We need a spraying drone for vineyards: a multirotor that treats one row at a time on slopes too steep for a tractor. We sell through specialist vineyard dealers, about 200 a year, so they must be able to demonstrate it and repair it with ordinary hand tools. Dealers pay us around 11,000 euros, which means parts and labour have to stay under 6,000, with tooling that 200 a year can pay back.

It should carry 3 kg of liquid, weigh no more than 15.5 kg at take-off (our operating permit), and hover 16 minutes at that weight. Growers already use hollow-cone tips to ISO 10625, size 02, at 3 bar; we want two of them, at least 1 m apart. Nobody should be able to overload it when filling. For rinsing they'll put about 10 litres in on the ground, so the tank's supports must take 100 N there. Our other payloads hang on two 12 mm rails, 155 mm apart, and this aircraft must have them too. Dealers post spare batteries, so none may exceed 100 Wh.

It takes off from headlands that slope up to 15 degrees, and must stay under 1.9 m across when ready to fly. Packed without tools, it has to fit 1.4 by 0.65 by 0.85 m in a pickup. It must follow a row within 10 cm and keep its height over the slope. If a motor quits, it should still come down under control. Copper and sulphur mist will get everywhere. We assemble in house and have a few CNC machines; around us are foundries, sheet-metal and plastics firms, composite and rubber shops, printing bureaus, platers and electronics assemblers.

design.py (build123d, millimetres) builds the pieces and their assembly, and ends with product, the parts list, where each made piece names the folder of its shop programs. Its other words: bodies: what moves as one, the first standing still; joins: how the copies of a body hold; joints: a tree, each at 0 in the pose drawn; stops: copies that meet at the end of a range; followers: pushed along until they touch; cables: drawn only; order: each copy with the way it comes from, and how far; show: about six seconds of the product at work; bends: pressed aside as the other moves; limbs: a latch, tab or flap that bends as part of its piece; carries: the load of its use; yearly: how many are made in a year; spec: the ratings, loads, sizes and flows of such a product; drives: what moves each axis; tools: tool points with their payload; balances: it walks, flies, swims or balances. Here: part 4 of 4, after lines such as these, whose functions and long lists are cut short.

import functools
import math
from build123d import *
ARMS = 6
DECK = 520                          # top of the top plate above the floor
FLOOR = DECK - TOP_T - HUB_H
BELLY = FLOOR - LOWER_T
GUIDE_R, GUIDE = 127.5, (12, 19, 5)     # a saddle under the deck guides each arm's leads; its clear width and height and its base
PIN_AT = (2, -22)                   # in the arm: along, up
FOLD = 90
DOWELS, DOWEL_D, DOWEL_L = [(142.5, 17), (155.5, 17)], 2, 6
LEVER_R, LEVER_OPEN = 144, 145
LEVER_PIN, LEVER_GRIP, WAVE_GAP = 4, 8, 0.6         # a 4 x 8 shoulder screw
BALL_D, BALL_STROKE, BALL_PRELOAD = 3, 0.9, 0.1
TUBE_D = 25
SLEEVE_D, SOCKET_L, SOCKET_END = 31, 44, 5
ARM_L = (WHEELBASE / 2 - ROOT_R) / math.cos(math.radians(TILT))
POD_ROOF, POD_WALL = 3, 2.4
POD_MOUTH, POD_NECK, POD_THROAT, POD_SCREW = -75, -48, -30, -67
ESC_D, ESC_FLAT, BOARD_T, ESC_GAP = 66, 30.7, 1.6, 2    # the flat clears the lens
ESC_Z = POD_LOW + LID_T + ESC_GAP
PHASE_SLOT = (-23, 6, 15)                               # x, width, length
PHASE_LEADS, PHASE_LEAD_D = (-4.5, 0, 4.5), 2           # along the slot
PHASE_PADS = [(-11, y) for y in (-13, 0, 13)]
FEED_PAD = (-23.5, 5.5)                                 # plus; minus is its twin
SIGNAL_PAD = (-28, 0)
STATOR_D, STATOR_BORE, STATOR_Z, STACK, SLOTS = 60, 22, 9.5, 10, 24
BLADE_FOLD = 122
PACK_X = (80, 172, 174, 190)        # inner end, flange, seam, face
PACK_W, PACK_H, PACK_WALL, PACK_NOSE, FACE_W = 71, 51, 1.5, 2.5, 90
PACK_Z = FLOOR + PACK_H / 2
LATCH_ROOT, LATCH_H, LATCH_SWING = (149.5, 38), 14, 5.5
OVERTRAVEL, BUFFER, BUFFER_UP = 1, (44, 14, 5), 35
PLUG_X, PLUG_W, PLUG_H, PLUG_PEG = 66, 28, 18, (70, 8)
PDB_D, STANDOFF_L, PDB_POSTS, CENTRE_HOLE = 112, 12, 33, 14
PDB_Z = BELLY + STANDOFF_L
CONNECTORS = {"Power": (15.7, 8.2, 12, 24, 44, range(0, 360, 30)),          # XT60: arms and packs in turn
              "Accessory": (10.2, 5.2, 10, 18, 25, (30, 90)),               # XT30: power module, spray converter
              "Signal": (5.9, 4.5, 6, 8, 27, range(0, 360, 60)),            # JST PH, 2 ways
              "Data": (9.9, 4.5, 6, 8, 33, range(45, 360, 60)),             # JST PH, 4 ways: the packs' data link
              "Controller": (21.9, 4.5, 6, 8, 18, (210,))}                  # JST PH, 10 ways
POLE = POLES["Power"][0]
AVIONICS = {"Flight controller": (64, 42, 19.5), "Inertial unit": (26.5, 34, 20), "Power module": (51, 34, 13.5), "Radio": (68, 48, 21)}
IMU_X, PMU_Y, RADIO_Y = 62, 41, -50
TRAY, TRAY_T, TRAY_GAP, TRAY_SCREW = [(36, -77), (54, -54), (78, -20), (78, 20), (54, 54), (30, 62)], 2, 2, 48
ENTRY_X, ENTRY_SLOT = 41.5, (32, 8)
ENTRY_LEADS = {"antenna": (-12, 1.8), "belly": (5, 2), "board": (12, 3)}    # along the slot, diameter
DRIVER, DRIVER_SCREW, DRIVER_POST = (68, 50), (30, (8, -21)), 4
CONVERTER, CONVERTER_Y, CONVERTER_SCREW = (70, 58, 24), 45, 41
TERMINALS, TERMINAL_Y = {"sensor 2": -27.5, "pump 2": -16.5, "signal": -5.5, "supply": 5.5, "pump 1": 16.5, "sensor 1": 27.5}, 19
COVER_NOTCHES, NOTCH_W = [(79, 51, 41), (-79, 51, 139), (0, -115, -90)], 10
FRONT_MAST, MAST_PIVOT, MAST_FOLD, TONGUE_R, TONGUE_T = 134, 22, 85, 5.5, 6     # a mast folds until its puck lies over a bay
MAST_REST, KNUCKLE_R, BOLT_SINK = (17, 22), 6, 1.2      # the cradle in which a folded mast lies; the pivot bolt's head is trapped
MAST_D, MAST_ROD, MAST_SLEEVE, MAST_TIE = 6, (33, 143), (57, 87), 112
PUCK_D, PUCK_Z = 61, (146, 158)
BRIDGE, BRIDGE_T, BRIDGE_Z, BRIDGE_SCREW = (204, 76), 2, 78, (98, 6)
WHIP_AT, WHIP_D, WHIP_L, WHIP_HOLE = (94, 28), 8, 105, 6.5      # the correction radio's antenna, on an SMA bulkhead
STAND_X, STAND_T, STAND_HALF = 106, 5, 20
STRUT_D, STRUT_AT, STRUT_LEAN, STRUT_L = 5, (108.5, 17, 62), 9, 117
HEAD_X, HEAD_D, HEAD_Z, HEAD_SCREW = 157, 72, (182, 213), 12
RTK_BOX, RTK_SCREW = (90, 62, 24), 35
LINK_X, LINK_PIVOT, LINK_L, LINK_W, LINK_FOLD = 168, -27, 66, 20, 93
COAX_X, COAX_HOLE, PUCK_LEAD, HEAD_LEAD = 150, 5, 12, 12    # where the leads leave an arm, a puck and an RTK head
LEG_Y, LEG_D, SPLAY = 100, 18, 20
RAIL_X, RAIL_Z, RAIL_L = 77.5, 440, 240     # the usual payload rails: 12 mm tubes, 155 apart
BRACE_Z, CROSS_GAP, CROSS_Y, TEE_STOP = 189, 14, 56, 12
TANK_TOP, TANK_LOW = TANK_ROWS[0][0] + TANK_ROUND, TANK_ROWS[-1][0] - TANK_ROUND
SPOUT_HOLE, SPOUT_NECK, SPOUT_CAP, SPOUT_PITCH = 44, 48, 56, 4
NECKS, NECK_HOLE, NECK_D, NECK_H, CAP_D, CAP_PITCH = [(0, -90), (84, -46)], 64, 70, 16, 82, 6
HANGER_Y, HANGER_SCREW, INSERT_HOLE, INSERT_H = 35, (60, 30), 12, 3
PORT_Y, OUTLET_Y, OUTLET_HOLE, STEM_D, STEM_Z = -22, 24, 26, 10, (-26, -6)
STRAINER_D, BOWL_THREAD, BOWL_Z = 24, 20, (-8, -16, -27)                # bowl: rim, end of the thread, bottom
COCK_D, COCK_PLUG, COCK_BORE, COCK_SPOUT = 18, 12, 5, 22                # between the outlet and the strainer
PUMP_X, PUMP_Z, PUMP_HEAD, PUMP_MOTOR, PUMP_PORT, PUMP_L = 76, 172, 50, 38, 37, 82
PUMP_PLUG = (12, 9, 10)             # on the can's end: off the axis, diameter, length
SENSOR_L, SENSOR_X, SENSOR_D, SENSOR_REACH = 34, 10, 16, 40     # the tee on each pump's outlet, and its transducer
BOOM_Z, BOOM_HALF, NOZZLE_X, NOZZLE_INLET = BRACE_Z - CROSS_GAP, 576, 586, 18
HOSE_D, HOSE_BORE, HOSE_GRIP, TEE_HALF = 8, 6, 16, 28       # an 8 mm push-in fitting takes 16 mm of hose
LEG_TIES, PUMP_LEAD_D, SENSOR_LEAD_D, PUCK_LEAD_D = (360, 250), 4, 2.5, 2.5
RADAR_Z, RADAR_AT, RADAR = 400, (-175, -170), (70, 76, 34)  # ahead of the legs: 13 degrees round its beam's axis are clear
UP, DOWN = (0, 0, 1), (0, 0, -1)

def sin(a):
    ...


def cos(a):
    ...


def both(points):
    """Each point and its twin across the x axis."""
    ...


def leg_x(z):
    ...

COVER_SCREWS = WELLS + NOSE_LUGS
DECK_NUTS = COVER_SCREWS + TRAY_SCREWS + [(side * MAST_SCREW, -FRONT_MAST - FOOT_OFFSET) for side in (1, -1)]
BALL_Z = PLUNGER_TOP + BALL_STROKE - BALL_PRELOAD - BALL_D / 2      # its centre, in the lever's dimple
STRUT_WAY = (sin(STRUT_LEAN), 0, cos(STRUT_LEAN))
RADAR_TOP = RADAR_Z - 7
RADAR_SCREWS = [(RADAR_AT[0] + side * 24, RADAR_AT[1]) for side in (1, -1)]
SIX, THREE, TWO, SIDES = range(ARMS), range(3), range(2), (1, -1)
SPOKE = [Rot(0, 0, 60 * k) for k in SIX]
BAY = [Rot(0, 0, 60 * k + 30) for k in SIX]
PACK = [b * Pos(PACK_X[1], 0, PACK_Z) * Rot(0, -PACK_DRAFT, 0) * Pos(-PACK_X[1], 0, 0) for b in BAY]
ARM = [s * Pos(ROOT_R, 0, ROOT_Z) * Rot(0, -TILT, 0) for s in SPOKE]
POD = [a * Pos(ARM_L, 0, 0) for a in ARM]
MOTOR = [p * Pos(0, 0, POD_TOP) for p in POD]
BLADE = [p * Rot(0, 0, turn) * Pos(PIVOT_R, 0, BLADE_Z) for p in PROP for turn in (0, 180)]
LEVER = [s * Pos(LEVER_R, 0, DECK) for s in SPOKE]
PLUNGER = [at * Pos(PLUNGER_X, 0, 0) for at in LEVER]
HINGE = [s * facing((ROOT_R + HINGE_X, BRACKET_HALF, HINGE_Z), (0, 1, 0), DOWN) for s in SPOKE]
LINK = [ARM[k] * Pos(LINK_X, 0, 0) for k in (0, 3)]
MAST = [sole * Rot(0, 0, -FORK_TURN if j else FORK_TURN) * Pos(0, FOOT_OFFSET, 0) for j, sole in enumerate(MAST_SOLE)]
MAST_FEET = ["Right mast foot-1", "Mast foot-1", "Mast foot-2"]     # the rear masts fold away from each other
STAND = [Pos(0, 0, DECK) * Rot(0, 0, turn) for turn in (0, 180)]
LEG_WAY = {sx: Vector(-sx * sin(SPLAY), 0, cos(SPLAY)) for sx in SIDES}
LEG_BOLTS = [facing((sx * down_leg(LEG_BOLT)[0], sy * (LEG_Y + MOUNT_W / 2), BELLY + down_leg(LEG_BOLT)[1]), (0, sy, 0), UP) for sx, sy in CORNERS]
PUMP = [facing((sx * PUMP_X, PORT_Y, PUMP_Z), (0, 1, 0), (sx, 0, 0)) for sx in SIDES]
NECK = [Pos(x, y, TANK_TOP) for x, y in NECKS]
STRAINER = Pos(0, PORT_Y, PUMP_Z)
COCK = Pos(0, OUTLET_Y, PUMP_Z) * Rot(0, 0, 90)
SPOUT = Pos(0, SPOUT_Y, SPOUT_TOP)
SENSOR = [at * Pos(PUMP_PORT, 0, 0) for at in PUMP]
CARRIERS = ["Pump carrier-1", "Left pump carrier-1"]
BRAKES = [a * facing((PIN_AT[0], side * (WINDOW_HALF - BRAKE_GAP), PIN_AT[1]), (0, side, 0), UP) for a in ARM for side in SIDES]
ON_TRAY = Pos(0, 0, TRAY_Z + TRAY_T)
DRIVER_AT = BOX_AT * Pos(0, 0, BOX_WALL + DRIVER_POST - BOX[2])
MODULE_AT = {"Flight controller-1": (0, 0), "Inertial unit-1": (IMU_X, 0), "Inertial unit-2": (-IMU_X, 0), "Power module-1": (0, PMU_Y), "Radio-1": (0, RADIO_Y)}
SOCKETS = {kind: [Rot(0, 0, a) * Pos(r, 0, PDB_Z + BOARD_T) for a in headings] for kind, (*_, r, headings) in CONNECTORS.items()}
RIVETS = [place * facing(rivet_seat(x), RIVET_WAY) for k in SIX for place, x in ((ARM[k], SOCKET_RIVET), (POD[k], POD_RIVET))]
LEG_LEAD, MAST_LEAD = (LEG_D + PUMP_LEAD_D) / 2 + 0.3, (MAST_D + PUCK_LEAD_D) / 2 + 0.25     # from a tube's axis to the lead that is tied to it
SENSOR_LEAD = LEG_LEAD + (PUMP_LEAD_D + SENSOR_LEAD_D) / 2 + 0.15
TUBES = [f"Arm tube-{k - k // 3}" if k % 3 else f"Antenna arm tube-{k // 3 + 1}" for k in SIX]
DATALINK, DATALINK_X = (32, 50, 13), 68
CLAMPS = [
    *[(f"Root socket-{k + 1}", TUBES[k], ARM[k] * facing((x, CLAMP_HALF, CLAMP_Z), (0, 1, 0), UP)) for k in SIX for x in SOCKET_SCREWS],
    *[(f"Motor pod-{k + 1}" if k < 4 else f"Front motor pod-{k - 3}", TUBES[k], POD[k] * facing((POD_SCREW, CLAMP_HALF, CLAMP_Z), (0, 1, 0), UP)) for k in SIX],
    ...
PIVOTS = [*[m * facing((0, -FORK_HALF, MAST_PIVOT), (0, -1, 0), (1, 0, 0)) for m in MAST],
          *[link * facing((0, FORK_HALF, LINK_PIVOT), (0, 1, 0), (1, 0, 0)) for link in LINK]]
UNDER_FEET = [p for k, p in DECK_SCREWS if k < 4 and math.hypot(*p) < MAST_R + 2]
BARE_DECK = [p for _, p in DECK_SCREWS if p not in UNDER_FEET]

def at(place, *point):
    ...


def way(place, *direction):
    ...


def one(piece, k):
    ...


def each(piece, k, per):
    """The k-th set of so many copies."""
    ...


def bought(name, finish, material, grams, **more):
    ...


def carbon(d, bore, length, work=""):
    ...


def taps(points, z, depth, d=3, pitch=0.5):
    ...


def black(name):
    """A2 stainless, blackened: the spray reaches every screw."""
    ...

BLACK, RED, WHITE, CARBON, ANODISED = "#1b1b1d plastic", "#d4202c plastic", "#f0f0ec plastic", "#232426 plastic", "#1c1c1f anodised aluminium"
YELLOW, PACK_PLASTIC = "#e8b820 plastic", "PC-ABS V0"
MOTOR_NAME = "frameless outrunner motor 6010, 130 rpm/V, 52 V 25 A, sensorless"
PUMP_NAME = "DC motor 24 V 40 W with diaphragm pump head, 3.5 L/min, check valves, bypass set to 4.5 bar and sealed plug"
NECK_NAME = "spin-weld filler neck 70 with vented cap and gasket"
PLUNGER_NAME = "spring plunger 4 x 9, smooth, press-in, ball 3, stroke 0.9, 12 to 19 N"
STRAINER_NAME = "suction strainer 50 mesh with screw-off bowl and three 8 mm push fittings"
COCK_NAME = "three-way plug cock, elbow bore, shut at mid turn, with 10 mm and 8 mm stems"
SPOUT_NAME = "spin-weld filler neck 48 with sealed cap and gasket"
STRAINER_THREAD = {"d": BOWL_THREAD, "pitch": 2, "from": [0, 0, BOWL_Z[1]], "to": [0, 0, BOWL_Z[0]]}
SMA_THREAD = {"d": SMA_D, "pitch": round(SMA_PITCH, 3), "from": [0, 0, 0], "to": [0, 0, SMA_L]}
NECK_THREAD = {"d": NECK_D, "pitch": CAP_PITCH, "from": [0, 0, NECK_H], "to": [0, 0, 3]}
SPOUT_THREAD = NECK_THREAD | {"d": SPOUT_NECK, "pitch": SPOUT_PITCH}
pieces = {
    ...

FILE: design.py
    "Mast rod": carbon(MAST_D, MAST_D - 2, MAST_ROD[1] - MAST_ROD[0]),
    "RTK strut": carbon(STRUT_D, STRUT_D - 2, STRUT_L),
    "Motor stator": bought(MOTOR_NAME, "copper", "copper", 95),
    "Motor rotor": bought(MOTOR_NAME, "blackened steel", "steel", 55),
    "Bearing outer ring": {"bought": "BEARING 688"},
    "Bearing inner ring": {"bought": "BEARING 688"},
    "Thermal pad": bought("thermal pad 2.5 mm, 5 W/mK, self-adhesive", "#8fa3b8 plastic", "silicone", 3),
    "Battery cells": bought("LiPo battery 6S 22.2 V 4.5 Ah, 100 Wh, with protection board, thermistor, switch and isolated CAN link", "#9a9ca0 plastic", "lithium polymer", 532),
    "Pack plug": bought("blade connector 60 A with four signal contacts and leads", BLACK, "PBT-GF30 V0", 12),
    "Flight controller": bought("flight controller with inertial unit and barometer, 9 V 5 W", "#b8babd paint", "aluminium", 66),
    "Inertial unit": bought("inertial measurement unit, CAN, 1 W", "#b8babd paint", "aluminium", 40),
    "Power module": bought("power module 52 V to 9 V 5 A", "#b8babd paint", "aluminium", 45),
    "Radio": bought("control and video radio 2.4 GHz, 8 W", "#3a3b3e paint", "aluminium", 70),
    "Link antenna": bought("paddle antenna 2.4 GHz", BLACK, "ASA", 12),
    "GNSS puck": bought("GNSS receiver and compass, CAN", WHITE, "ASA", 50),
    "RTK antenna": bought("RTK GNSS antenna, SMA", WHITE, "ASA", 75, threads=taps(both([(0, HEAD_SCREW)]), 0, 7)),
    "RTK processor": bought("RTK processor, CAN, 5 W", "#18181a paint", "aluminium", 140, threads=taps([(s * RTK_SCREW, 0) for s in SIDES], RTK_BOX[2], -8)),
    "Correction radio": bought("RTK correction radio 900 MHz, 1 W", "#18181a paint", "ASA", 30),
    "Correction whip": bought("whip antenna 900 MHz, SMA", BLACK, "TPU", 9, threads=[{"male": False, **SMA_THREAD}]),
    "Whip socket": bought("SMA bulkhead socket with coaxial lead", "brass", "brass", 4, threads=[{"male": True, **SMA_THREAD}]),
    "Converter": bought("DC-DC converter 36-60 V to 24 V 10 A, current-limited, potted", "#3a3b3e paint", "aluminium", 170),
    "Radar altimeter": bought("radar altimeter 24 GHz, CAN, 1.5 W", WHITE, "ASA", 95, threads=taps([(x - RADAR_AT[0], y - RADAR_AT[1]) for x, y in RADAR_SCREWS], RADAR[2], -8)),
    "Front skid cushion": bought("rubber tube cap 16 mm, black", "black rubber", "rubber EPDM", 12),
    "Rear skid cushion": bought("rubber tube cap 16 mm, light grey", "#d5d8da plastic", "rubber EPDM", 12),
    "Phase grommet": bought("sealing grommet 6 x 15 for three leads of 2 mm", "black rubber", "silicone", 0.8),
    "Cable grip": bought("split cable clamp insert 23 mm, four leads", "black rubber", "rubber EPDM", 2.7),
    "Filler neck": bought(NECK_NAME, "#e4dcd6 plastic", "HDPE", 22, threads=[{"male": True, **NECK_THREAD}]),
    "Filler cap": bought(NECK_NAME, "#5a2430 plastic", "HDPE", 30, threads=[{"male": False, **NECK_THREAD}]),
    "Service cap": bought(NECK_NAME, "#1f6038 plastic", "HDPE", 30, threads=[{"male": False, **NECK_THREAD}]),
    "Spout neck": bought(SPOUT_NAME, "#e4dcd6 plastic", "HDPE", 12, threads=[{"male": True, **SPOUT_THREAD}]),
    "Spout cap": bought(SPOUT_NAME, BLACK, "HDPE", 14, threads=[{"male": False, **SPOUT_THREAD}]),
    "Tank insert": bought("spin-weld insert with stainless thread M5", "#e4dcd6 plastic", "HDPE", 4, threads=taps([(0, 0)], INSERT_H, -10, 5, 0.8)),
    "Tank outlet": bought("spin-weld outlet with 10 mm push fitting", BLACK, "HDPE", 9),
    "Suction tee": bought(STRAINER_NAME, BLACK, "acetal (POM)", 15, threads=[{"male": True, **STRAINER_THREAD}]),
    "Strainer bowl": bought(STRAINER_NAME, BLACK, "acetal (POM)", 8, threads=[{"male": False, **STRAINER_THREAD}]),
    "Drain cock": bought(COCK_NAME, BLACK, "acetal (POM)", 9),
    "Drain plug": bought(COCK_NAME, BLACK, "acetal (POM)", 4),
    "Pump": bought(PUMP_NAME, BLACK, "PP", 225),
    "Pump rotor": bought(PUMP_NAME, "stainless steel", "stainless steel 304", 75),
    "Pressure sensor": bought("pressure transducer 0 to 7 bar, 5 V, 0.5 to 4.5 V out, in a tee with 8 mm stem and push fitting", BLACK, "PP", 18),
    "Suction hose": bought("polyurethane hose 8 x 6", BLACK, "TPU", 1, tube=HOSE_D),
    "Boom hose": bought("polyurethane hose 8 x 6", BLACK, "TPU", 13, tube=HOSE_D, flexible=True),
    "Left boom hose": bought("polyurethane hose 8 x 6", BLACK, "TPU", 13, tube=HOSE_D, flexible=True),
    **{name: bought("cable tie 3.6 x 100", BLACK, "PA6", 0.4, flexible=True) for name in ("Cable tie", "Leg tie", "Mast tie")},
    "Mast sleeve": bought("heat-shrink sleeve 12, adhesive-lined, 30 long", BLACK, "LDPE", 1),
    "Lead guide": bought("wire saddle 12 x 19 with M3 thread", BLACK, "PA6", 0.7, threads=taps([(0, 0)], 0, -GUIDE[2])),
    "Brake washer": bought("polyurethane washer 8 x 12 x 2, 90 Shore A", "black rubber", "TPU", 0.15),
    "Pack buffer": bought("closed-cell EPDM foam strip 14 x 5, self-adhesive, 44 long", "black rubber", "foam", 0.5),
    "Tray gasket": bought("closed-cell EPDM foam sealing tape 5 x 3, self-adhesive, 360 long", "black rubber", "foam", 0.8),
    "Tray spacer": bought("nylon spacer 6 x 3.2 x 2", WHITE, "PA6", 0.05),
    "Belly grommet": bought("open grommet for a 14 mm hole in 2.3 mm sheet", "black rubber", "rubber EPDM", 0.5),
    "Deck grommet": bought("split sealing grommet 8 x 32 for three leads", "black rubber", "rubber EPDM", 1.4),
    "Coax grommet": bought("push-in grommet 5 x 2", "black rubber", "rubber EPDM", 0.1),
    "Friction washer": bought("rubber washer 11 x 3.4 x 1, self-adhesive", "black rubber", "rubber EPDM", 0.1),
    "Arm rivet": bought("blind rivet ISO 15983 3.2 x 8, A2", "blackened steel", "stainless steel 304", 0.5, set=True),
    "Bearing spacer": bought("ground spacer sleeve 8.1 x 10.4 x 14", "stainless steel", "stainless steel 304", 3.7),
    "Bell spacer": bought("ground spacer ring 8.1 x 10.4 x 1.5", "stainless steel", "stainless steel 304", 0.4),
    "Nozzle body": bought("nozzle body with anti-drip valve and 8 mm push fitting", BLACK, "PP", 28, threads=taps([(0, 0)], -2, -8)),
    "Nozzle tip": bought("hollow-cone tip ISO 02, 0.8 L/min at 3 bar, in its bayonet cap", "#d9dcd0 plastic", "acetal (POM)", 7),
    "Lever screw, thread lock": bought("shoulder screw 4 x 8, M3", "blackened steel", "stainless steel", 2,
                                       threads=[{"male": True, "d": 3, "pitch": 0.5, "from": [0, 0, -LEVER_GRIP], "to": [0, 0, -LEVER_GRIP - 6]}]),
    "Lever plunger": bought(PLUNGER_NAME, "stainless steel", "stainless steel 303", 0.6),
    "Plunger ball": bought(PLUNGER_NAME, "stainless steel", "stainless steel 420", 0.1),
    "Compression limiter": bought("flanged compression limiter M3, 4.5 x 3", "stainless steel", "stainless steel 304", 0.35),
    "Bracket dowel": black(f"ISO2338 {DOWEL_D}x{DOWEL_L}"),
    "Board spacer": {"bought": f"STANDOFF M3x{STANDOFF_L}"},
    **{f"{kind} {half}": bought(f"{name} {half}", finish, "PA6", grams) for half in ("socket", "plug") for kind, name, finish, grams in (
        ("Power", "XT60 connector, 60 A,", YELLOW, 3.5), ("Accessory", "XT30 connector, 30 A,", YELLOW, 1),
        ("Signal", "JST PH connector, 2 ways,", WHITE, 0.1), ("Data", "JST PH connector, 4 ways,", WHITE, 0.2), ("Controller", "JST PH connector, 10 ways,", WHITE, 0.5))},
    "Lid spacer": bought("nylon spacer 5 x 2.4 x 2", WHITE, "PA6", 0.05),
    "Bracket screw, thread lock": black("ISO7380 M3x10"),
    "Post screw, thread lock": black("ISO7380 M3x10"),
    "Hub screw, thread lock": black("ISO7380 M3x20"),
    "Board screw, thread lock": black("ISO7380 M3x8"),
    "Cover screw, nylon patch": black("ISO7380 M3x6"),
    "Guide screw, nylon patch": black("ISO7380 M3x6"),
    "Tray screw, nylon patch": black("ISO7380 M3x8"),
    "Front foot screw, nylon patch": black("ISO7380 M3x8"),
    "Box screw, nylon patch": black("ISO7380 M3x8"),
    "Unit screw, nylon patch": black("ISO7380 M3x8"),
    "Shaft screw, thread lock": black("ISO7380 M5x8"),
    "Hanger screw, nylon patch": black("ISO7380 M5x12"),
    "Motor screw, thread lock": black("ISO4762 M3x8"),
    "Clamp screw": black("ISO4762 M3x12"),
    "Nozzle screw": black("ISO4762 M3x14"),
    "Pivot screw": black("ISO4762 M3x20"),
    "Mast screw": black("ISO4017 M3x20"),
    "Cross screw": black("ISO4762 M3x30"),
    "Leg screw, thread lock": black("ISO10642 M3x10"),
    **{name: black("TAPPING 2.9x9.5") for name in ("Bay screw", "Bridge screw", "Cradle screw")},
    "Foot screw": black("TAPPING 2.9x13"),
    "Lid screw": black("TAPPING 2.2x9.5"),
    "Driver screw": black("TAPPING 2.2x6.5"),
    "Clamp nut": black("ISO10511 M3"),
    "Pivot nut": black("ISO10511 M3"),
    "Cross nut": black("ISO10511 M3"),
    "Mast nut": black("DIN466 M3"),
    "Plate nut": {"bought": "CLINCH M3"},
    "Hinge clip": {"bought": "DIN6799 4"},
    "Lever wave washer": bought("light wave spring washer 4.3 x 9 x 0.15, free 1.3, 15 N at 0.6", "stainless steel", "stainless spring steel 301", 0.1),
    "Blade wave washer": bought("light wave spring washer 8.4 x 16 x 0.2, free 1.4, 30 N at 0.6", "stainless steel", "stainless spring steel 301", 0.25),
    "Bearing wave washer": bought("bearing preload wave washer 13.4 x 15.8 x 0.15, free 1.4, 20 N at 0.6", "stainless steel", "stainless spring steel 301", 0.07),
    "Blade washer": bought("nylon shim washer 8.4 x 16 x 0.5", BLACK, "PA6", 0.08),
    "Shaft washer": {"bought": "ISO7089 M5"},
}

PODS = [name for name, _, _ in CLAMPS[2 * ARMS:3 * ARMS]]
BLADES = [one("Propeller blade CW" if j // 2 % 2 else "Propeller blade CCW", j // 4 * 2 + j % 2) for j in range(2 * ARMS)]
BOOM_HOSES, CAPS = ["Boom hose-1", "Left boom hose-1"], ["Filler cap-1", "Service cap-1"]


def clamp_screws(piece, held=None):
    return [j for j, (name, grips, _) in enumerate(CLAMPS) if name == piece and held in (None, grips)]


def dowels(k):
    """A bracket's four in the top plate, then its two in the lower."""
    return each("Bracket dowel", k, 4) + each("Bracket dowel", 2 * ARMS + k, 2)


bodies, joints, joins, stops, drives, followers, limbs = {"frame": ["Lower plate-1"]}, [], [], [], [], [], []


def mount_body(kind, name, on, copies, place, axis, **more):
    bodies[name] = copies
    joints.append({"name": name, "type": kind, "on": on, "moves": name, "at": at(place), "axis": way(place, *axis), **more})


hinge, slide, screw_off = (functools.partial(mount_body, kind) for kind in ("hinge", "slide", "screw"))


for k in SIX:
    n, link = k + 1, [j for j in TWO if 3 * j == k]
    tightened = [one(part, j) for part in ("Clamp screw", "Clamp nut") for j in clamp_screws(one("Root socket", k)) + clamp_screws(PODS[k])]
    detent, latched = [one("Plunger ball", k), one("Lock lever", k)], [one("Pack shell", k), one("Battery bay", k)]
    hinge(f"lock {n}", "frame", detent[1:], LEVER[k], UP, range=[0, LEVER_OPEN], holds_by=detent)
    stops += [{"joint": f"lock {n}", "at": end, "between": [one("Lock lever", k), one("Lever plunger", k)]} for end in (0, LEVER_OPEN)]
    slide(f"detent {n}", "frame", detent[:1], PLUNGER[k] * Pos(0, 0, BALL_Z), UP, range=[BALL_PRELOAD - BALL_STROKE, BALL_PRELOAD])
    followers.append({"joint": f"detent {n}", "between": detent, "toward": 1})
    for letter, side in zip("ab", SIDES):
        near, far = sorted((side * (PACK_W / 2 + 0.7), side * FACE_W))
        limbs.append({"name": f"latch {n}{letter}", "of": one("Pack shell", k), "box": [[LATCH_ROOT[0], near, -LATCH_H / 2 - 1], [PACK_X[3] + 1, far, LATCH_H / 2 + 1]],
                      "at": at(PACK[k], LATCH_ROOT[0], side * LATCH_ROOT[1], 0), "axis": way(PACK[k], 0, 0, -side), "range": [0, LATCH_SWING]})
    slide(f"pack {n}", "frame", [one(part, k) for part in ("Pack shell", "Pack face", "Pack film", "Battery cells")], BAY[k] * Pos(PACK_X[1], 0, PACK_Z), (1, 0, 0),
          range=[-OVERTRAVEL, PACK_X[3] - PACK_X[0]], comes_out=True, after={f"latch {n}{letter}": LATCH_SWING for letter in "ab"}, holds_by=latched)
    stops.append({"joint": f"pack {n}", "at": -OVERTRAVEL, "between": [one("Pack shell", k), one("Pack plug", k)]})
    stowed = {f"lock {n}": 90, f"rotor {n}": 90 + 60 * k, f"blade {n}a": 90, f"blade {n}b": -90, **{f"link antenna {j + 1}": 90 for j in link}}
    hinge(f"arm {n}", "frame",
          [PODS[k], TUBES[k], *[one(part, k) for part in ("Root socket", "Lamp lens", "Pod lid", "Speed controller", "Thermal pad", "Motor base", "Motor stator",
                                                          "Phase grommet", "Cable grip", "Bearing wave washer")], *each("Compression limiter", k, 4),
           *each("Lid spacer", k, 2), *each("Lid screw", k, 2), *each("Motor screw, thread lock", k, 4), *each("Bearing outer ring", k, 2), *each("Arm rivet", k, 2),
           *each("Brake washer", k, 2), *tightened,
           *[name for j in link for name in (one("Antenna clamp", j), one("Coax grommet", j), one("Pivot screw", j), one("Pivot nut", j))]],
          ARM[k] * Pos(PIN_AT[0], 0, PIN_AT[1]), (0, 1, 0), range=[0, FOLD], after=stowed, holds_by=[one("Lock lever", k), one("Root socket", k)])
    stops += [{"joint": f"arm {n}", "at": end, "between": [one("Root socket", k), one("Hinge bracket", k)]} for end in (0, FOLD)]
    hinge(f"rotor {n}", f"arm {n}",
          [*[one(part, k) for part in ("Motor rotor", "Motor bell", "Motor shaft", "Shaft washer", "Shaft screw, thread lock", "Propeller hub", "Propeller cap",
                                       "Bearing spacer", "Bell spacer")],
           *[name for part in ("Bearing inner ring", "Blade washer", "Blade wave washer", "Post screw, thread lock", "Hub screw, thread lock") for name in each(part, k, 2)]],
          MOTOR[k], UP)
    drives.append({"joint": f"rotor {n}", "by": [one("Motor stator", k), one("Motor rotor", k)], "rated": 0.7, "peak": 1.5, "speed": 5100 * 6, "brake": False})
    for j, letter in enumerate("ab", 2 * k):
        hinge(f"blade {n}{letter}", f"rotor {n}", [BLADES[j]], BLADE[j], UP, range=[-BLADE_FOLD, BLADE_FOLD], holds_by=[one("Blade wave washer", j), BLADES[j]])
    joins += [[one("Motor stator", k), one("Motor base", k), "glue"], [one("Motor rotor", k), one("Motor bell", k), "glue"],
              [one("Motor shaft", k), one("Motor bell", k), "press"], [one("Lamp lens", k), PODS[k], "glue"], [one("Thermal pad", k), one("Pod lid", k), "glue"],
              [one("Bearing outer ring", 2 * k), one("Motor base", k), "press"], *[[name, one("Pod lid", k), "glue"] for name in each("Lid spacer", k, 2)],
              *[[name, PODS[k], "press"] for name in each("Compression limiter", k, 4)],
              *[[name, one("Hinge bracket", k), "press"] for name in (one("Lever plunger", k), *dowels(k))],
              *[[name, one("Root socket", k), "press"] for name in each("Brake washer", k, 2)],
              [one("Pack film", k), one("Pack face", k), "glue"], [one("Pack buffer", k), one("Battery bay", k), "glue"],
              [one("Arm rivet", 2 * k), one("Root socket", k), "stake"], [one("Arm rivet", 2 * k + 1), PODS[k], "stake"],    # set by their mandrels
              [one("Phase grommet", k), one("Motor base", k), "press"], [one("Cable grip", k), TUBES[k], "press"],
              [one("Battery cells", k), one("Pack shell", k), "glue"], [one("Pack face", k), one("Pack shell", k), "weld"],     # ultrasonic
              [one("Pack plug", k), "Lower plate-1", "press"]]          # the bay's end wall keeps it down
for j in THREE:
    washers = each("Friction washer", j, 2)
    hinge(f"mast {j + 1}", "frame", [one(part, j) for part in ("Mast knuckle", "Mast rod", "Puck seat", "GNSS puck", "Mast sleeve", "Mast tie")] + washers,
          MAST[j] * Pos(0, 0, MAST_PIVOT), (0, 1 if j else -1, 0), range=[0, MAST_FOLD], holds_by=[washers[0], MAST_FEET[j]])
    joins += [[name, one("Mast knuckle", j), "glue"] for name in washers] + [[one("Mast tie", j), one("Mast rod", j), "tie"], [one("Mast sleeve", j), one("Mast rod", j), "press"]]
    joins += [[one("Mast rod", j), one("Mast knuckle", j), "glue"], [one("Mast rod", j), one("Puck seat", j), "glue"], [one("GNSS puck", j), one("Puck seat", j), "glue"]]
for j in TWO:
    washers, name = each("Friction washer", 3 + j, 2), CAPS[j][:-2].lower()
    hinge(f"link antenna {j + 1}", f"arm {3 * j + 1}", [one("Link antenna", j), *washers], LINK[j] * Pos(0, 0, LINK_PIVOT), (0, -1, 0),
          range=[-LINK_FOLD, LINK_FOLD], holds_by=[washers[0], one("Antenna clamp", j)])
    screw_off(name, "frame", [CAPS[j]], NECK[j], UP, pitch=CAP_PITCH, range=[0, 360 * (NECK_H - 2) / CAP_PITCH], comes_out=True)
    joins += [[washer, one("Link antenna", j), "glue"] for washer in washers] + [[tie, one("Leg", 2 * j), "tie"] for tie in each("Leg tie", j, 2)]
    joins += [[one("Coax grommet", j), TUBES[3 * j], "press"]]
    hinge(f"pump {j + 1}", "frame", [one("Pump rotor", j)], PUMP[j], UP)
    drives.append({"joint": f"pump {j + 1}", "by": [one("Pump", j), one("Pump rotor", j)], "rated": 0.08, "peak": 0.2, "speed": 3000 * 6, "brake": False})
    joins += [[one("Antenna clamp", j), TUBES[3 * j], "glue"], [one("Filler neck", j), "Tank-1", "weld"],     # tank fittings are spin-welded
              *[[one(f"{end} skid cushion", j), one("Skid", j), "press"] for end in ("Front", "Rear")],
              # the push fittings hold each hose by a collet and seal it by an O-ring
              [one("Suction hose", j), "Suction tee-1", "press"], [one("Suction hose", j), one("Pump", j), "press"],
              [one("Pressure sensor", j), one("Pump", j), "press"], [BOOM_HOSES[j], one("Pressure sensor", j), "press"], [BOOM_HOSES[j], one("Nozzle body", j), "press"],
              [one("Pump cap", j), one("Pump", j), "clamp"],
              [one("Nozzle tip", j), one("Nozzle body", j), "press"]]     # a bayonet cap with a gasket
screw_off("strainer bowl", "frame", ["Strainer bowl-1"], STRAINER, DOWN, pitch=STRAINER_THREAD["pitch"],
          range=[0, 360 * (BOWL_Z[0] - BOWL_Z[1] + 1) / STRAINER_THREAD["pitch"]], comes_out=True)
screw_off("spout cap", "frame", ["Spout cap-1"], SPOUT, UP, pitch=SPOUT_PITCH, range=[0, 360 * (NECK_H - 2) / SPOUT_PITCH], comes_out=True)
hinge("cock", "frame", ["Drain plug-1"], COCK, UP, range=[0, 180], holds_by=["Drain plug-1", "Drain cock-1"])
for j in range(4):
    joins += [[one("Leg", j), one("Skid tee", j), "glue"], [one("Rail", j // 2), one("Leg mount", j), "glue"],
              [one("Brace", j // 2), one("Leg tee", j), "glue"], [one("Tank insert", j), "Tank-1", "weld"],
              [one("RTK strut", j), one("RTK stand", j // 2), "glue"], [one("RTK strut", j), one("Head seat", j // 2), "glue"], [one("Cable tie", j), "Boom-1", "tie"]]
joins += [[piece, held, "clamp"] for piece, held in dict.fromkeys(clamp[:2] for clamp in CLAMPS)]
joins += [[name, "Avionics tray-1", "glue"] for name in MODULE_AT]          # on foam tape, which isn't drawn
joins += [[name, "Avionics tray-1", "glue"] for name in ["Tray gasket-1", *each("Tray spacer", 0, 4)]]
joins += [[name, "Avionics tray-1", "press"] for name in each("Deck grommet", 0, 2)]
TOP_NUTS, LOWER_NUTS = each("Plate nut", 0, len(DECK_NUTS)), [one("Plate nut", len(DECK_NUTS) + j) for j in range(4)]
joins += [[name, "Top plate-1", "press"] for name in TOP_NUTS]
joins += [[name, "Lower plate-1", "press"] for name in ["Belly grommet-1", *each("Board spacer", 0, ARMS), *LOWER_NUTS]]
BOARD_SOCKETS, BOARD_PLUGS = ([one(f"{kind} {half}", j) for kind, places in SOCKETS.items() for j in range(len(places))] for half in ("socket", "plug"))
joins += [[socket, "Distribution board-1", "solder"] for socket in BOARD_SOCKETS]
joins += [[*pair, "press"] for pair in zip(BOARD_PLUGS, BOARD_SOCKETS)]     # plugs hold by their sprung contacts
joins += [["Drain cock-1", name, "press"] for name in ("Tank outlet-1", "Suction tee-1")]       # push fittings with collet and O-ring
joins += [["Tank outlet-1", "Tank-1", "weld"], ["Spout neck-1", "Tank-1", "weld"], ["Correction radio-1", "Bridge plate-1", "glue"]]


def put(copies, come_from=None, travel=30):
    step = {"put": [copies] if isinstance(copies, str) else list(copies)}
    return step | {"from": [round(v, 5) for v in come_from], "travel": travel} if come_from else step


def group(name, *steps):
    return {"group": name, "steps": list(steps)}


def bolt(kind, j, place):
    return [put(one(f"{kind} screw", j), way(place, *UP), {"Clamp": 18, "Cross": 36}.get(kind, 26)), put(one(f"{kind} nut", j), way(place, *DOWN), 8)]


def tighten(piece, held=None):
    return [step for j in clamp_screws(piece, held) for step in bolt("Clamp", j, CLAMPS[j][2])]


def stick_washers(j):
    return [put(name, way(PIVOTS[j], 0, 0, side), 10) for name, side in zip(each("Friction washer", j, 2), SIDES)]


def arm_steps(k):
    n, up, down, inboard = k + 1, way(ARM[k], *UP), way(ARM[k], *DOWN), way(ARM[k], -1, 0, 0)
    lower, upper = ([one(part, 2 * k + j) for part in ("Bearing outer ring", "Bearing inner ring")] for j in TWO)
    link = [step for j in TWO if 3 * j == k for step in (
        put(one("Antenna clamp", j), inboard, 190), put(one("Coax grommet", j), down),
        group(f"antenna {j + 1}", put(one("Link antenna", j)), *stick_washers(3 + j)), put(f"@antenna {j + 1}", down), *bolt("Pivot", j, PIVOTS[3 + j]))]
    rivets = [put(one("Arm rivet", j), way(RIVETS[j], *UP), 15) for j in (2 * k, 2 * k + 1)]
    return [
        group(f"bell {n}", put(one("Motor bell", k)), put(one("Motor shaft", k), up, 40), put(one("Bell spacer", k), down)),
        group(f"motor {n}", put(one("Motor base", k)), put(lower, down), put([one("Bearing spacer", k), one("Bearing wave washer", k)], up), put(upper, up),
              put([one("Motor stator", k), one("Motor rotor", k)], up),
              put(f"@bell {n}", up, 40), put(one("Shaft washer", k), down), put(one("Shaft screw, thread lock", k), down)),
        group(f"lid {n}", put(one("Pod lid", k)), put([one("Thermal pad", k), *each("Lid spacer", k, 2)], up)),
        group(f"arm {n}", put(PODS[k]), put(each("Compression limiter", k, 4), down), put(f"@motor {n}", up), put(each("Motor screw, thread lock", k, 4), down),
              put(one("Lamp lens", k), down), put(one("Phase grommet", k), down), put(one("Speed controller", k), down), put(f"@lid {n}", down),
              put(each("Lid screw", k, 2), down), put(TUBES[k], inboard, 40), *tighten(PODS[k]), rivets[1], *link,
              put(one("Cable grip", k), inboard), put(one("Root socket", k), inboard, 70), *tighten(one("Root socket", k)), rivets[0],
              *[put(one("Brake washer", j), way(BRAKES[j], *UP), 10) for j in (2 * k, 2 * k + 1)]),
        put(f"@arm {n}", way(SPOKE[k], 1, 0, 0), 40), put(one("Hinge pin", k), way(HINGE[k], *UP), 50), put(one("Hinge clip", k), UP, 12)]


def propeller_steps(k):
    up = way(ARM[k], *UP)
    return [group(f"propeller {k + 1}", put(one("Propeller hub", k)), put(each("Blade washer", k, 2), up), put(BLADES[2 * k:2 * k + 2], up),
                  put(each("Blade wave washer", k, 2), up), put(one("Propeller cap", k), up), put(each("Post screw, thread lock", k, 2), up)),
            put(f"@propeller {k + 1}", up), put(each("Hub screw, thread lock", k, 2), up)]


def pack_steps(k):
    out = way(PACK[k], 1, 0, 0)
    return [group(f"pack {k + 1}", put(one("Pack shell", k)), put(one("Battery cells", k), out, 110), put(one("Pack face", k), out), put(one("Pack film", k), out)),
            put(f"@pack {k + 1}", way(BAY[k], 1, 0, 0), 110)]


def mast_steps(j):
    return [group(f"mast {j + 1}", put(one("Mast knuckle", j)), put(one("Mast rod", j), UP), put(one("Mast sleeve", j), UP, 100),
                  *[put(one(part, j), UP) for part in ("Puck seat", "GNSS puck")], *stick_washers(j)),
            put(f"@mast {j + 1}", UP), put(one("Mast nut", j), UP, 45), put(one("Mast screw", j), way(PIVOTS[j], *UP), 26),
            {"put": [one("Mast tie", j)], "in_place": "tied"}]


def side_steps(j):
    down_legs, back, front = list(-LEG_WAY[SIDES[j]]), (0, 1, 0), (0, -1, 0)
    return [
        group(f"brace {j + 1}", put(one("Brace", j)), put(one("Cross clamp", 2 * j), back, 50), put(one("Cross clamp", 2 * j + 1), front, 50),
              put(one("Leg tee", 2 * j), back), put(one("Leg tee", 2 * j + 1), front),
              *[step for name in each("Cross clamp", j, 2) for step in tighten(name, one("Brace", j))]),
        put(f"@brace {j + 1}", down_legs, 200), *[step for name in each("Leg tee", j, 2) for step in tighten(name)],
        group(f"skid {j + 1}", put(one("Skid", j)), put(one("Skid tee", 2 * j), back, 160), put(one("Skid tee", 2 * j + 1), front, 160),
              *[step for name in each("Skid tee", j, 2) for step in tighten(name)],
              put(one("Rear skid cushion", j), back, 45), put(one("Front skid cushion", j), front, 45)),
        put(f"@skid {j + 1}", down_legs, 40)]


def head_steps(j):
    along = way(STAND[j], *STRUT_WAY)
    return [put(each("RTK strut", j, 2), along),
            group(f"head {j + 1}", put(one("Head seat", j)), put(one("RTK antenna", j), UP), put(each("Unit screw, nylon patch", j, 2), DOWN)), put(f"@head {j + 1}", along)]


def pump_steps(j):
    outboard, inboard = (SIDES[j], 0, 0), (-SIDES[j], 0, 0)
    screws, nuts = ([one(part, n) for n in clamp_screws(CARRIERS[j], one("Pump", j))] for part in ("Clamp screw", "Clamp nut"))
    return [put([one("Pump", j), one("Pump rotor", j)], outboard, 50), put(one("Pump cap", j), outboard), put(screws, outboard, 50), put(nuts, inboard, 35),
            put(one("Pressure sensor", j), outboard)]


def nozzle_steps(j):
    return [group(f"nozzle {j + 1}", put(one("Nozzle body", j)), put(one("Nozzle tip", j), DOWN), put(one("Nozzle holder", j), UP), put(one("Nozzle screw", j), UP)),
            put(f"@nozzle {j + 1}", (SIDES[j], 0, 0)), *tighten(one("Nozzle holder", j)),
            {"put": [BOOM_HOSES[j]], "in_place": "threaded"},       # bowed, and pushed home at both ends
            {"put": each("Cable tie", j, 2) + each("Leg tie", j, 2), "in_place": "tied"}]


def every(steps, which):
    return [step for k in which for step in steps(k)]


def copies(piece, count):
    return each(piece, 0, count)


order = [
    put("Lower plate-1"), put("Belly grommet-1", DOWN), put(copies("Board spacer", ARMS), DOWN), put(LOWER_NUTS, UP), put(copies("Pack plug", ARMS), UP),
    *[step for k in SIX for step in (group(f"bracket {k + 1}", put(one("Hinge bracket", k)), put(dowels(k)[:4], UP), put(dowels(k)[4:], DOWN),
                                           put([one("Lever plunger", k), one("Plunger ball", k)], UP)), put(f"@bracket {k + 1}", UP))],
    put(copies("Bracket screw, thread lock", 12), DOWN),
    group("driver", put("Driver box-1"), put("Pump driver-1", UP), put(copies("Driver screw", 4), UP)),
    put("@driver", DOWN), put(copies("Box screw, nylon patch", 2), DOWN), put("Converter-1", DOWN), put(each("Unit screw, nylon patch", 3, 2), DOWN),
    group("board", put("Distribution board-1"), put(BOARD_SOCKETS, UP)), put("@board", UP), put(copies("Board screw, thread lock", ARMS), UP),
    put(copies("Leg mount", 4), DOWN), put(copies("Leg screw, thread lock", 16), UP),

    group("tank", put("Tank-1"), put([*copies("Filler neck", 2), "Spout neck-1", *copies("Tank insert", 4)], UP), put("Tank outlet-1", DOWN, 40), put([*CAPS, "Spout cap-1"], UP),
          put(copies("Tank hanger", 2), UP), put(copies("Hanger screw, nylon patch", 4), UP)),
    put("@tank", DOWN, 80), put(copies("Rail", 2), (0, 1, 0), RAIL_L + 50), *tighten("Tank hanger-1"), *tighten("Tank hanger-2"),
    *[put(each("Leg", j, 2), list(-LEG_WAY[SIDES[j]]), 50) for j in TWO], *[step for j in range(4) for step in bolt("Cross", j, LEG_BOLTS[j])],
    group("radar", put("Radar bracket-1"), put("Radar altimeter-1", DOWN), put(each("Unit screw, nylon patch", 4, 2), UP)),
    put("@radar", list(-LEG_WAY[-1]), 420), *tighten("Radar bracket-1"),
    *every(side_steps, TWO),
    group("cradle", put("Cradle plate-1"), put(CARRIERS + copies("Boom saddle", 2), DOWN), put(copies("Cradle screw", 4), UP)),
    put("@cradle", DOWN, 70), put("Cross tube-1", (1, 0, 0), 440), put("Boom-1", (1, 0, 0), 800),
    *[step for piece, held in dict.fromkeys(clamp[:2] for clamp in CLAMPS) if held in ("Boom-1", "Cross tube-1") and "Nozzle" not in piece for step in tighten(piece, held)],
    group("strainer", put("Suction tee-1"), put("Strainer bowl-1", DOWN), put(["Drain cock-1", "Drain plug-1"], (0, 1, 0)),
          *[put(one("Suction hose", j), (SIDES[j], 0, 0)) for j in TWO]),
    put("@strainer", DOWN, 60), *every(pump_steps, TWO), *every(nozzle_steps, TWO),
    *every(arm_steps, SIX),
    *[group(f"bay {k + 1}", put(one("Battery bay", k)), put(one("Pack buffer", k), way(BAY[k], 1, 0, 0), 110)) for k in SIX],
    group("deck", put("Top plate-1"), put(TOP_NUTS, DOWN), *[put(f"@bay {k + 1}", DOWN) for k in SIX], put(copies("Bay screw", len(BARE_DECK)), UP),
          put(copies("Lead guide", ARMS), DOWN), put(copies("Guide screw, nylon patch", ARMS), UP)),
    put("@deck", UP, 80), put(each("Bracket screw, thread lock", 1, 12), UP),
    *[put(copies(part, ARMS), UP) for part in ("Lever wave washer", "Lock lever", "Lever screw, thread lock")],
    put(BOARD_PLUGS, UP, 60),
    group("tray", put("Avionics tray-1"), put(["Tray gasket-1", *copies("Tray spacer", 4)], DOWN), put(copies("Deck grommet", 2), UP), put(MODULE_AT, UP)),
    put("@tray", UP), put(copies("Tray screw, nylon patch", 4), UP), put("Cover-1", UP, 50), put(copies("Cover screw, nylon patch", len(COVER_SCREWS)), UP),
    put(MAST_FEET + copies("RTK stand", 2), UP, 90), put(copies("Foot screw", len(UNDER_FEET)) + copies("Front foot screw, nylon patch", 2), UP),
    *every(mast_steps, THREE),
    group("bridge", put("Bridge plate-1"), put(["RTK processor-1", "Correction radio-1"], DOWN), put(each("Unit screw, nylon patch", 2, 2), UP),
          put("Whip socket-1", DOWN), put("Correction whip-1", UP)),
    put("@bridge", UP, 100), put(copies("Bridge screw", 4), UP), *every(head_steps, TWO),
    *every(propeller_steps, SIX), *every(pack_steps, SIX),
]


def lead(d, finish, *stations):
    return {"d": d, "finish": finish, "through": [list(s) for s in stations]}


def via(point, direction, place=Location(), body="frame"):
    return body, at(place, *point), way(place, *Vector(direction).normalized())


PLUS, MINUS, SHEATH = "#c0281e plastic", "#161618 plastic", "black rubber"
EAST, WEST, NORTH, SOUTH = (1, 0, 0), (-1, 0, 0), (0, 1, 0), (0, -1, 0)
PLUG_TOP = {kind: sizes[3] for kind, sizes in CONNECTORS.items()}
ON_DECK = Pos(0, 0, DECK)
# The slack that an arm takes up as it folds hangs between two bays: radius, height over the floor plate, heading
SLACK = [(83, 44, 0), (95, 32, -90), (95, 17, -90), (107, 5, 0), (119, 17, 90), (119, 28, 90), (131, 40, 0)]


def into_arm(k, y, over, end):
    """A lead's way from the hub through the hinge and along the tube, so far beside and over the bundle's middle."""
    loop = [via((r - over * sin(a), y, FLOOR + z + over * cos(a)), (cos(a), 0, sin(a)), SPOKE[k]) for r, z, a in SLACK]
    return loop + [via((x, y, over), EAST, ARM[k], f"arm {k + 1}") for x in (SOCKET_END, end)]


def arm_leads(k):
    arm, board, bundle, tube_end = f"arm {k + 1}", ESC_Z + BOARD_T, FLOOR + SLACK[0][1], ARM_L + POD_MOUTH
    leads = []
    for side, finish in zip(SIDES, (PLUS, MINUS)):
        x, y = FEED_PAD[0], side * FEED_PAD[1]
        leads += [lead(3.2, finish, via((0, side * POLE, PLUG_TOP["Power"]), UP, SOCKETS["Power"][2 * k]), via((55, side * 3, bundle), EAST, SPOKE[k]),
                       *into_arm(k, side * 1.7, 0, tube_end), via((x - 10.5, y, board + 10.2), EAST, POD[k], arm), via((x, y, board), DOWN, POD[k], arm)),
                  lead(3.2, finish, via((PLUG_PEG[0], side * POLE, FLOOR + PLUG_H), UP, BAY[k]), via((26, side * POLE, PLUG_TOP["Power"]), UP, SOCKETS["Power"][2 * k + 1]),
                       via((13, side * POLE, PLUG_TOP["Power"] + 13), WEST, SOCKETS["Power"][2 * k + 1]), via((0, side * POLE, PLUG_TOP["Power"]), DOWN, SOCKETS["Power"][2 * k + 1]))]
    leads.append(lead(2, "#8a8c90 plastic", via((0, 0, PLUG_TOP["Signal"]), UP, SOCKETS["Signal"][k]), via((0, 0, 24), UP, SOCKETS["Signal"][k]),
                      via((41, 0, bundle + 3.5), EAST, SPOKE[k]), *into_arm(k, 0, 3.5, tube_end),
                      via((SIGNAL_PAD[0] - 7, 0, board + 7), EAST, POD[k], arm), via((*SIGNAL_PAD, board), DOWN, POD[k], arm)))
    data = [(PLUG_PEG[0], PLUG_H, UP), (PLUG_PEG[0] - 11, PLUG_H + 11, WEST), (CONNECTORS["Power"][4] - 1, PLUG_H + 11, WEST)]
    leads.append(lead(2.5, SHEATH, *[via((x, 11, FLOOR + z), direction, BAY[k]) for x, z, direction in data], via((0, 0, PLUG_TOP["Data"]), DOWN, SOCKETS["Data"][k])))
    for (x, y), slot in zip(PHASE_PADS, PHASE_LEADS):
        leads.append(lead(PHASE_LEAD_D, MINUS, via((x, y, board), UP, POD[k], arm), via((PHASE_SLOT[0], slot, -POD_ROOF - 1), UP, MOTOR[k], arm),
                          via((PHASE_SLOT[0], slot, STATOR_Z - 2.2), UP, MOTOR[k], arm)))
    return leads


def through_tray(side, name):
    """Down through a grommet in the tray."""
    return [via((side * ENTRY_X, ENTRY_LEADS[name][0], z), DOWN, ON_TRAY) for z in (1, -TRAY_T - 1)]


def from_controller(side, name):
    return [via((side * FC[0] / 2, ENTRY_LEADS[name][0], 12), (side, 0, 0), ON_TRAY), *through_tray(side, name)]


def from_driver(name):
    return [via((TERMINALS[name], y, TERMINAL_Z), NORTH, DRIVER_AT) for y in (TERMINAL_Y + 4, DRIVER[1] / 2 + 5)]


def backward(stations):
    return [(body, point, [-v for v in direction]) for body, point, direction in reversed(stations)]


def side_leads(j):
    """To the inertial unit, link antenna, RTK head, pump and pressure sensor on one side."""
    s, k = SIDES[j], 3 * j
    out, arm, down_leg_way = (s, 0, 0), f"arm {k + 1}", -LEG_WAY[s]
    return [
        lead(2, SHEATH, *[via((s * x, -4, 16), out, ON_TRAY) for x in (FC[0] / 2, IMU_X - AVIONICS["Inertial unit"][0] / 2)]),
        lead(ENTRY_LEADS["antenna"][1], SHEATH, via((s * AVIONICS["Radio"][0] / 2, -34, 9), out, ON_TRAY), via((s * ENTRY_X, -24, 9), NORTH, ON_TRAY),
             *through_tray(s, "antenna"), via((s * 56, -9, -15), (s, 0.25, 0), ON_DECK), *into_arm(k, 0, -3.5, COAX_X - 9), via((COAX_X, 0, -TUBE_D / 2), DOWN, ARM[k], arm),
             via((COAX_X - 10, 6, -TUBE_D / 2 - 14), (-1, 0.4, -1), ARM[k], arm),     # a bight of 65 mm; the folded antenna takes 50
             via((-LINK_W / 2 - 20, 6, -17), (0.5, 0, -1), LINK[j] * Pos(0, 0, LINK_PIVOT), f"link antenna {j + 1}"),
             via((-LINK_W / 2, 0, -15), EAST, LINK[j] * Pos(0, 0, LINK_PIVOT), f"link antenna {j + 1}")),
        lead(2.5, SHEATH, via((RTK_BOX[0] / 2, 0, BRIDGE_Z - 19), EAST, STAND[j]), via((STAND_X + STAND_T, 0, BRIDGE_Z - 19), EAST, STAND[j]),
             via((STAND_X + 14, 0, BRIDGE_Z - 9), STRUT_WAY, STAND[j]), via((HEAD_X - HEAD_LEAD, 0, HEAD_Z[0] - 10), UP, STAND[j])),
        lead(PUMP_LEAD_D, SHEATH, *from_driver(f"pump {j + 1}"),
             via((s * 32, 0, BELLY - 10), out), via((s * 105, 0, BELLY - 10), out), via((s * 134, 35, BELLY - 18), NORTH), via((s * 142, 90, 418), (0, 1, -0.6)),
             *[via((s * leg_x(z), LEG_Y + LEG_LEAD, z), down_leg_way) for z in LEG_TIES],
             via((s * 150, LEG_Y + 6, 190), (-s, -0.1, -0.5)), via((PUMP_PLUG[0], 0, PUMP_L + PUMP_PLUG[2]), DOWN, PUMP[j])),
        lead(SENSOR_LEAD_D, SHEATH, *from_driver(f"sensor {j + 1}"),
             via((s * 38, -4, BELLY - 12), out), via((s * 106, -4, BELLY - 10), out), via((s * 138, 35, BELLY - 18), NORTH), via((s * 145, 92, 420), (0, 1, -0.6)),
             *[via((s * leg_x(z), LEG_Y + SENSOR_LEAD, z), down_leg_way) for z in LEG_TIES],
             via((s * 158, LEG_Y + 8, 186), (-s, -0.3, -0.6)), *[via((SENSOR_X, 0, SENSOR_REACH + more), DOWN, SENSOR[j]) for more in (40, 0)])]


def out_of_cover(j, y):
    """Off the tray and through a notch, so far beside its middle."""
    return [via((x, y, z), (1, 0, dip), NOTCHES[j]) for x, z, dip in ((-20, 8, -0.4), (-3, 2.6, 0), (1, 2.6, 0))]


def puck_lead(j, *inside):
    mast = f"mast {j + 1}"
    return lead(PUCK_LEAD_D, SHEATH, *inside, *out_of_cover(j, 1.8), via((11, 2.4, 20) if j < 2 else (10, 12, 20), UP, NOTCHES[j]),
                via((3 if j else -3, KNUCKLE_R + 2, 45), (-0.4 if j else 0.4, -0.3, 1), MAST[j], mast),
                *[via((0, MAST_LEAD, z), UP, MAST[j], mast) for z in (*MAST_SLEEVE, MAST_TIE)], via((0, PUCK_LEAD, PUCK_Z[0] - 5), UP, MAST[j], mast),
                via((0, PUCK_LEAD, PUCK_Z[0]), UP, MAST[j], mast))


def to_belly(side, hole, *beyond):
    """From the flight controller down through the tray and the middle of the hub."""
    return lead(ENTRY_LEADS["belly"][1], SHEATH, *from_controller(side, "belly"), via((side * 22, 4, -8), (-side, -0.1, 0), ON_DECK),
                via((*hole, PDB_Z + 20), DOWN), via((*hole, BELLY - 1), DOWN), *beyond)


FC, TERMINAL_Z = AVIONICS["Flight controller"], BOARD_T + 4
NOTCHES = [Pos(x, y, DECK) * Rot(0, 0, heading) for x, y, heading in COVER_NOTCHES]

# Rails
#   44.4 V (52 V full), 43 A in loaded hover, 150 A peak: three strings of two packs, joined on the distribution board.
#     XT60 plugs and 14 AWG leads to six speed controllers, 25 A each; winding ends of 1.5 mm2 in glass sleeves to the motors.
#     Data link: CAN and a wake line, isolated in each pack, run from its plug over the distribution board to the flight controller. Any pack's button
#     wakes or cuts all six. Each reports its cells, current and temperature, and closes its switches, softly, only if its string matches the bus;
#     the flight controller arms only with six packs in, and lands when one drops out.
#   12 V and 3.3 V, 0.1 A: made on each speed controller for its gate drivers, processor and lamp.
#   9 V 5 A, 2.8 A drawn: power module, behind a 5 A fuse that breaks 1 kA; through the flight controller's CAN leads to inertial units, pucks, RTK, radio and radar.
#   24 V 10 A: spray converter, behind a 10 A fuse that breaks 1 kA; through the pump driver to two pumps, 1.7 A each, 4.3 A at their peak.
#     Each pump has a 5 A fuse, which the converter's limit blows, and a shunt: the driver cuts a pump that draws over 2.5 A for half a second.
#   5 V 14 mA: made on the pump driver for its processor and the two pressure sensors. The driver trims each pump's speed to the pressure that the
#     flight controller's pulses ask for (3 bar: 0.8 L/min a tip), and reports pressure and current on a status line, so a blocked tip or an empty tank shows.
#     The flight controller's lead ends in a JST PH plug of 4 ways and each sensor's in one of 3, so they can't be swapped.
#     Pulses and status are 3.3 V signals: a buffer on the driver raises the one, and a divider lowers the other.
# Motors: three phase leads from their speed controller, which senses the rotor from the windings; no brakes and no encoders.
# Stopping: a stick command ends the pulses, and speed controllers and pump driver switch off without them; a lost link stops the pumps and lands the aircraft.
cables = [
    *[cable for k in SIX for cable in arm_leads(k)],
    *[cable for j in TWO for cable in side_leads(j)],
    *[puck_lead(j, via((s * 22, FC[1] / 2, 16.5), NORTH, ON_TRAY), via((s * 38, 35, 15), (s, 0.1, -0.2), ON_TRAY)) for j, s in enumerate(SIDES)],
    puck_lead(2, via((FC[0] / 2, -17, 16), EAST, ON_TRAY), via((45, -32, 16), SOUTH, ON_TRAY), via((31, -80, 9), (-1, -0.4, -0.2), ON_TRAY)),
    lead(2.5, SHEATH, via((28, FC[1] / 2, 16.5), NORTH, ON_TRAY), via((39, 30, 15), (1, 0.1, -0.2), ON_TRAY), *out_of_cover(0, -1.8), via((10, -1.8, 12), UP, NOTCHES[0]),
         via((62, 56, 58), (-1, 0, 0.6), ON_DECK), via((36, RTK_BOX[1] / 2, BRIDGE_Z - 12), SOUTH, ON_DECK)),
    lead(2, SHEATH, *[via((x, 14, BRIDGE_Z - 7), EAST, ON_DECK) for x in (RTK_BOX[0] / 2, DATALINK_X - DATALINK[0] / 2)]),
    lead(1.8, SHEATH, via((*WHIP_AT, BRIDGE_Z - 8), DOWN, ON_DECK), via((WHIP_AT[0] - 10, 36, BRIDGE_Z - 17), (-1, 0.3, 0), ON_DECK),
         via((DATALINK_X, DATALINK[1] / 2, BRIDGE_Z - 7), SOUTH, ON_DECK)),
    lead(3, SHEATH, *[via((0, y, 7), NORTH, ON_TRAY) for y in (FC[1] / 2, PMU_Y - AVIONICS["Power module"][1] / 2)]),
    lead(3, SHEATH, *[via((0, y, 10), SOUTH, ON_TRAY) for y in (-FC[1] / 2, RADIO_Y + AVIONICS["Radio"][1] / 2)]),
    lead(ENTRY_LEADS["board"][1], SHEATH, *from_controller(-1, "board"), via((-24, 7, -13), (1, -0.8, -0.5), ON_DECK),
         via((0, 0, PLUG_TOP["Controller"]), DOWN, SOCKETS["Controller"][0])),
    lead(ENTRY_LEADS["board"][1], PLUS, via((AVIONICS["Power module"][0] / 2, PMU_Y, 7), EAST, ON_TRAY), via((ENTRY_X, 24, 10.5), SOUTH, ON_TRAY), *through_tray(1, "board"),
         via((0, 0, PLUG_TOP["Accessory"]), DOWN, SOCKETS["Accessory"][0])),
    lead(3, PLUS, via((0, 0, PLUG_TOP["Accessory"]), UP, SOCKETS["Accessory"][1]), via((-11.5, 0, PLUG_TOP["Accessory"] + 12), WEST, SOCKETS["Accessory"][1]),
         via((0, 2, PDB_Z + BOARD_T + PLUG_TOP["Accessory"]), DOWN), via((1, 2, BELLY), DOWN), via((2, CONVERTER_Y - CONVERTER[1] / 2, BELLY - 12), NORTH)),
    lead(4, PLUS, via((12, CONVERTER_Y - CONVERTER[1] / 2, BELLY - 14), SOUTH), *backward(from_driver("supply"))),
    to_belly(1, (1, -2), *backward(from_driver("signal"))),
    to_belly(-1, (-3, 1), via((-14, 6, BELLY - 12), WEST), via((-100, 6, BELLY - 13), WEST), via((-150, -50, 420), (-0.3, -1, -0.6)),
             via((RADAR_AT[0], RADAR_AT[1] + RADAR[1] / 2, RADAR_TOP - 16), SOUTH)),
]

SPIN = {f"rotor {k + 1}": (-1) ** k for k in SIX}
PUMPS = {"pump 1": 1, "pump 2": 1}

product = {
    "name": "Vineyard spraying hexacopter drone",
    "yearly": 200,
    "pieces": pieces, "bodies": bodies, "joins": joins, "joints": joints, "stops": stops, "followers": followers, "limbs": limbs,
    "bends": [[one("Pack buffer", k), one("Pack shell", k)] for k in SIX],
    "drives": drives, "cables": cables, "order": order,
    "balances": True,
    "tools": [{"on": "Tank-1", "at": [0, 0, TANK_LOW], "payload_kg": 3}],      # liquid within the take-off limit of 15.5 kg
    "carries": [{"on": ["Tank-1"], "newtons": 100}],                           # a full tank, on the ground
    "show": [{"move": {joint: 720 * turn for joint, turn in SPIN.items()}, "seconds": 2},
             {"move": {joint: 2880 * turn for joint, turn in (SPIN | PUMPS).items()}, "seconds": 4, "steady": True}],
    "spec": {"grams": 12500,
             "size": [1660, None, DECK + HEAD_Z[1]], "volts": 44.4, "watts": 1900, "run_hours": 0.27, "rpm": 5100, "use": "outdoor",
             "flows": [{"of": "water", "bar": bar, "in": [0, OUTLET_Y, TANK_LOW - 20], "out": out, "open": {"cock": turn}, "shut": {"cock": 90}, "bore": 4}
                       for bar, out, turn in (*[(3, [sx * NOZZLE_X, -CROSS_Y, BOOM_Z - 62], 0) for sx in SIDES], (0.1, at(COCK, COCK_SPOUT - 2, 0, 0), 180))]},
}
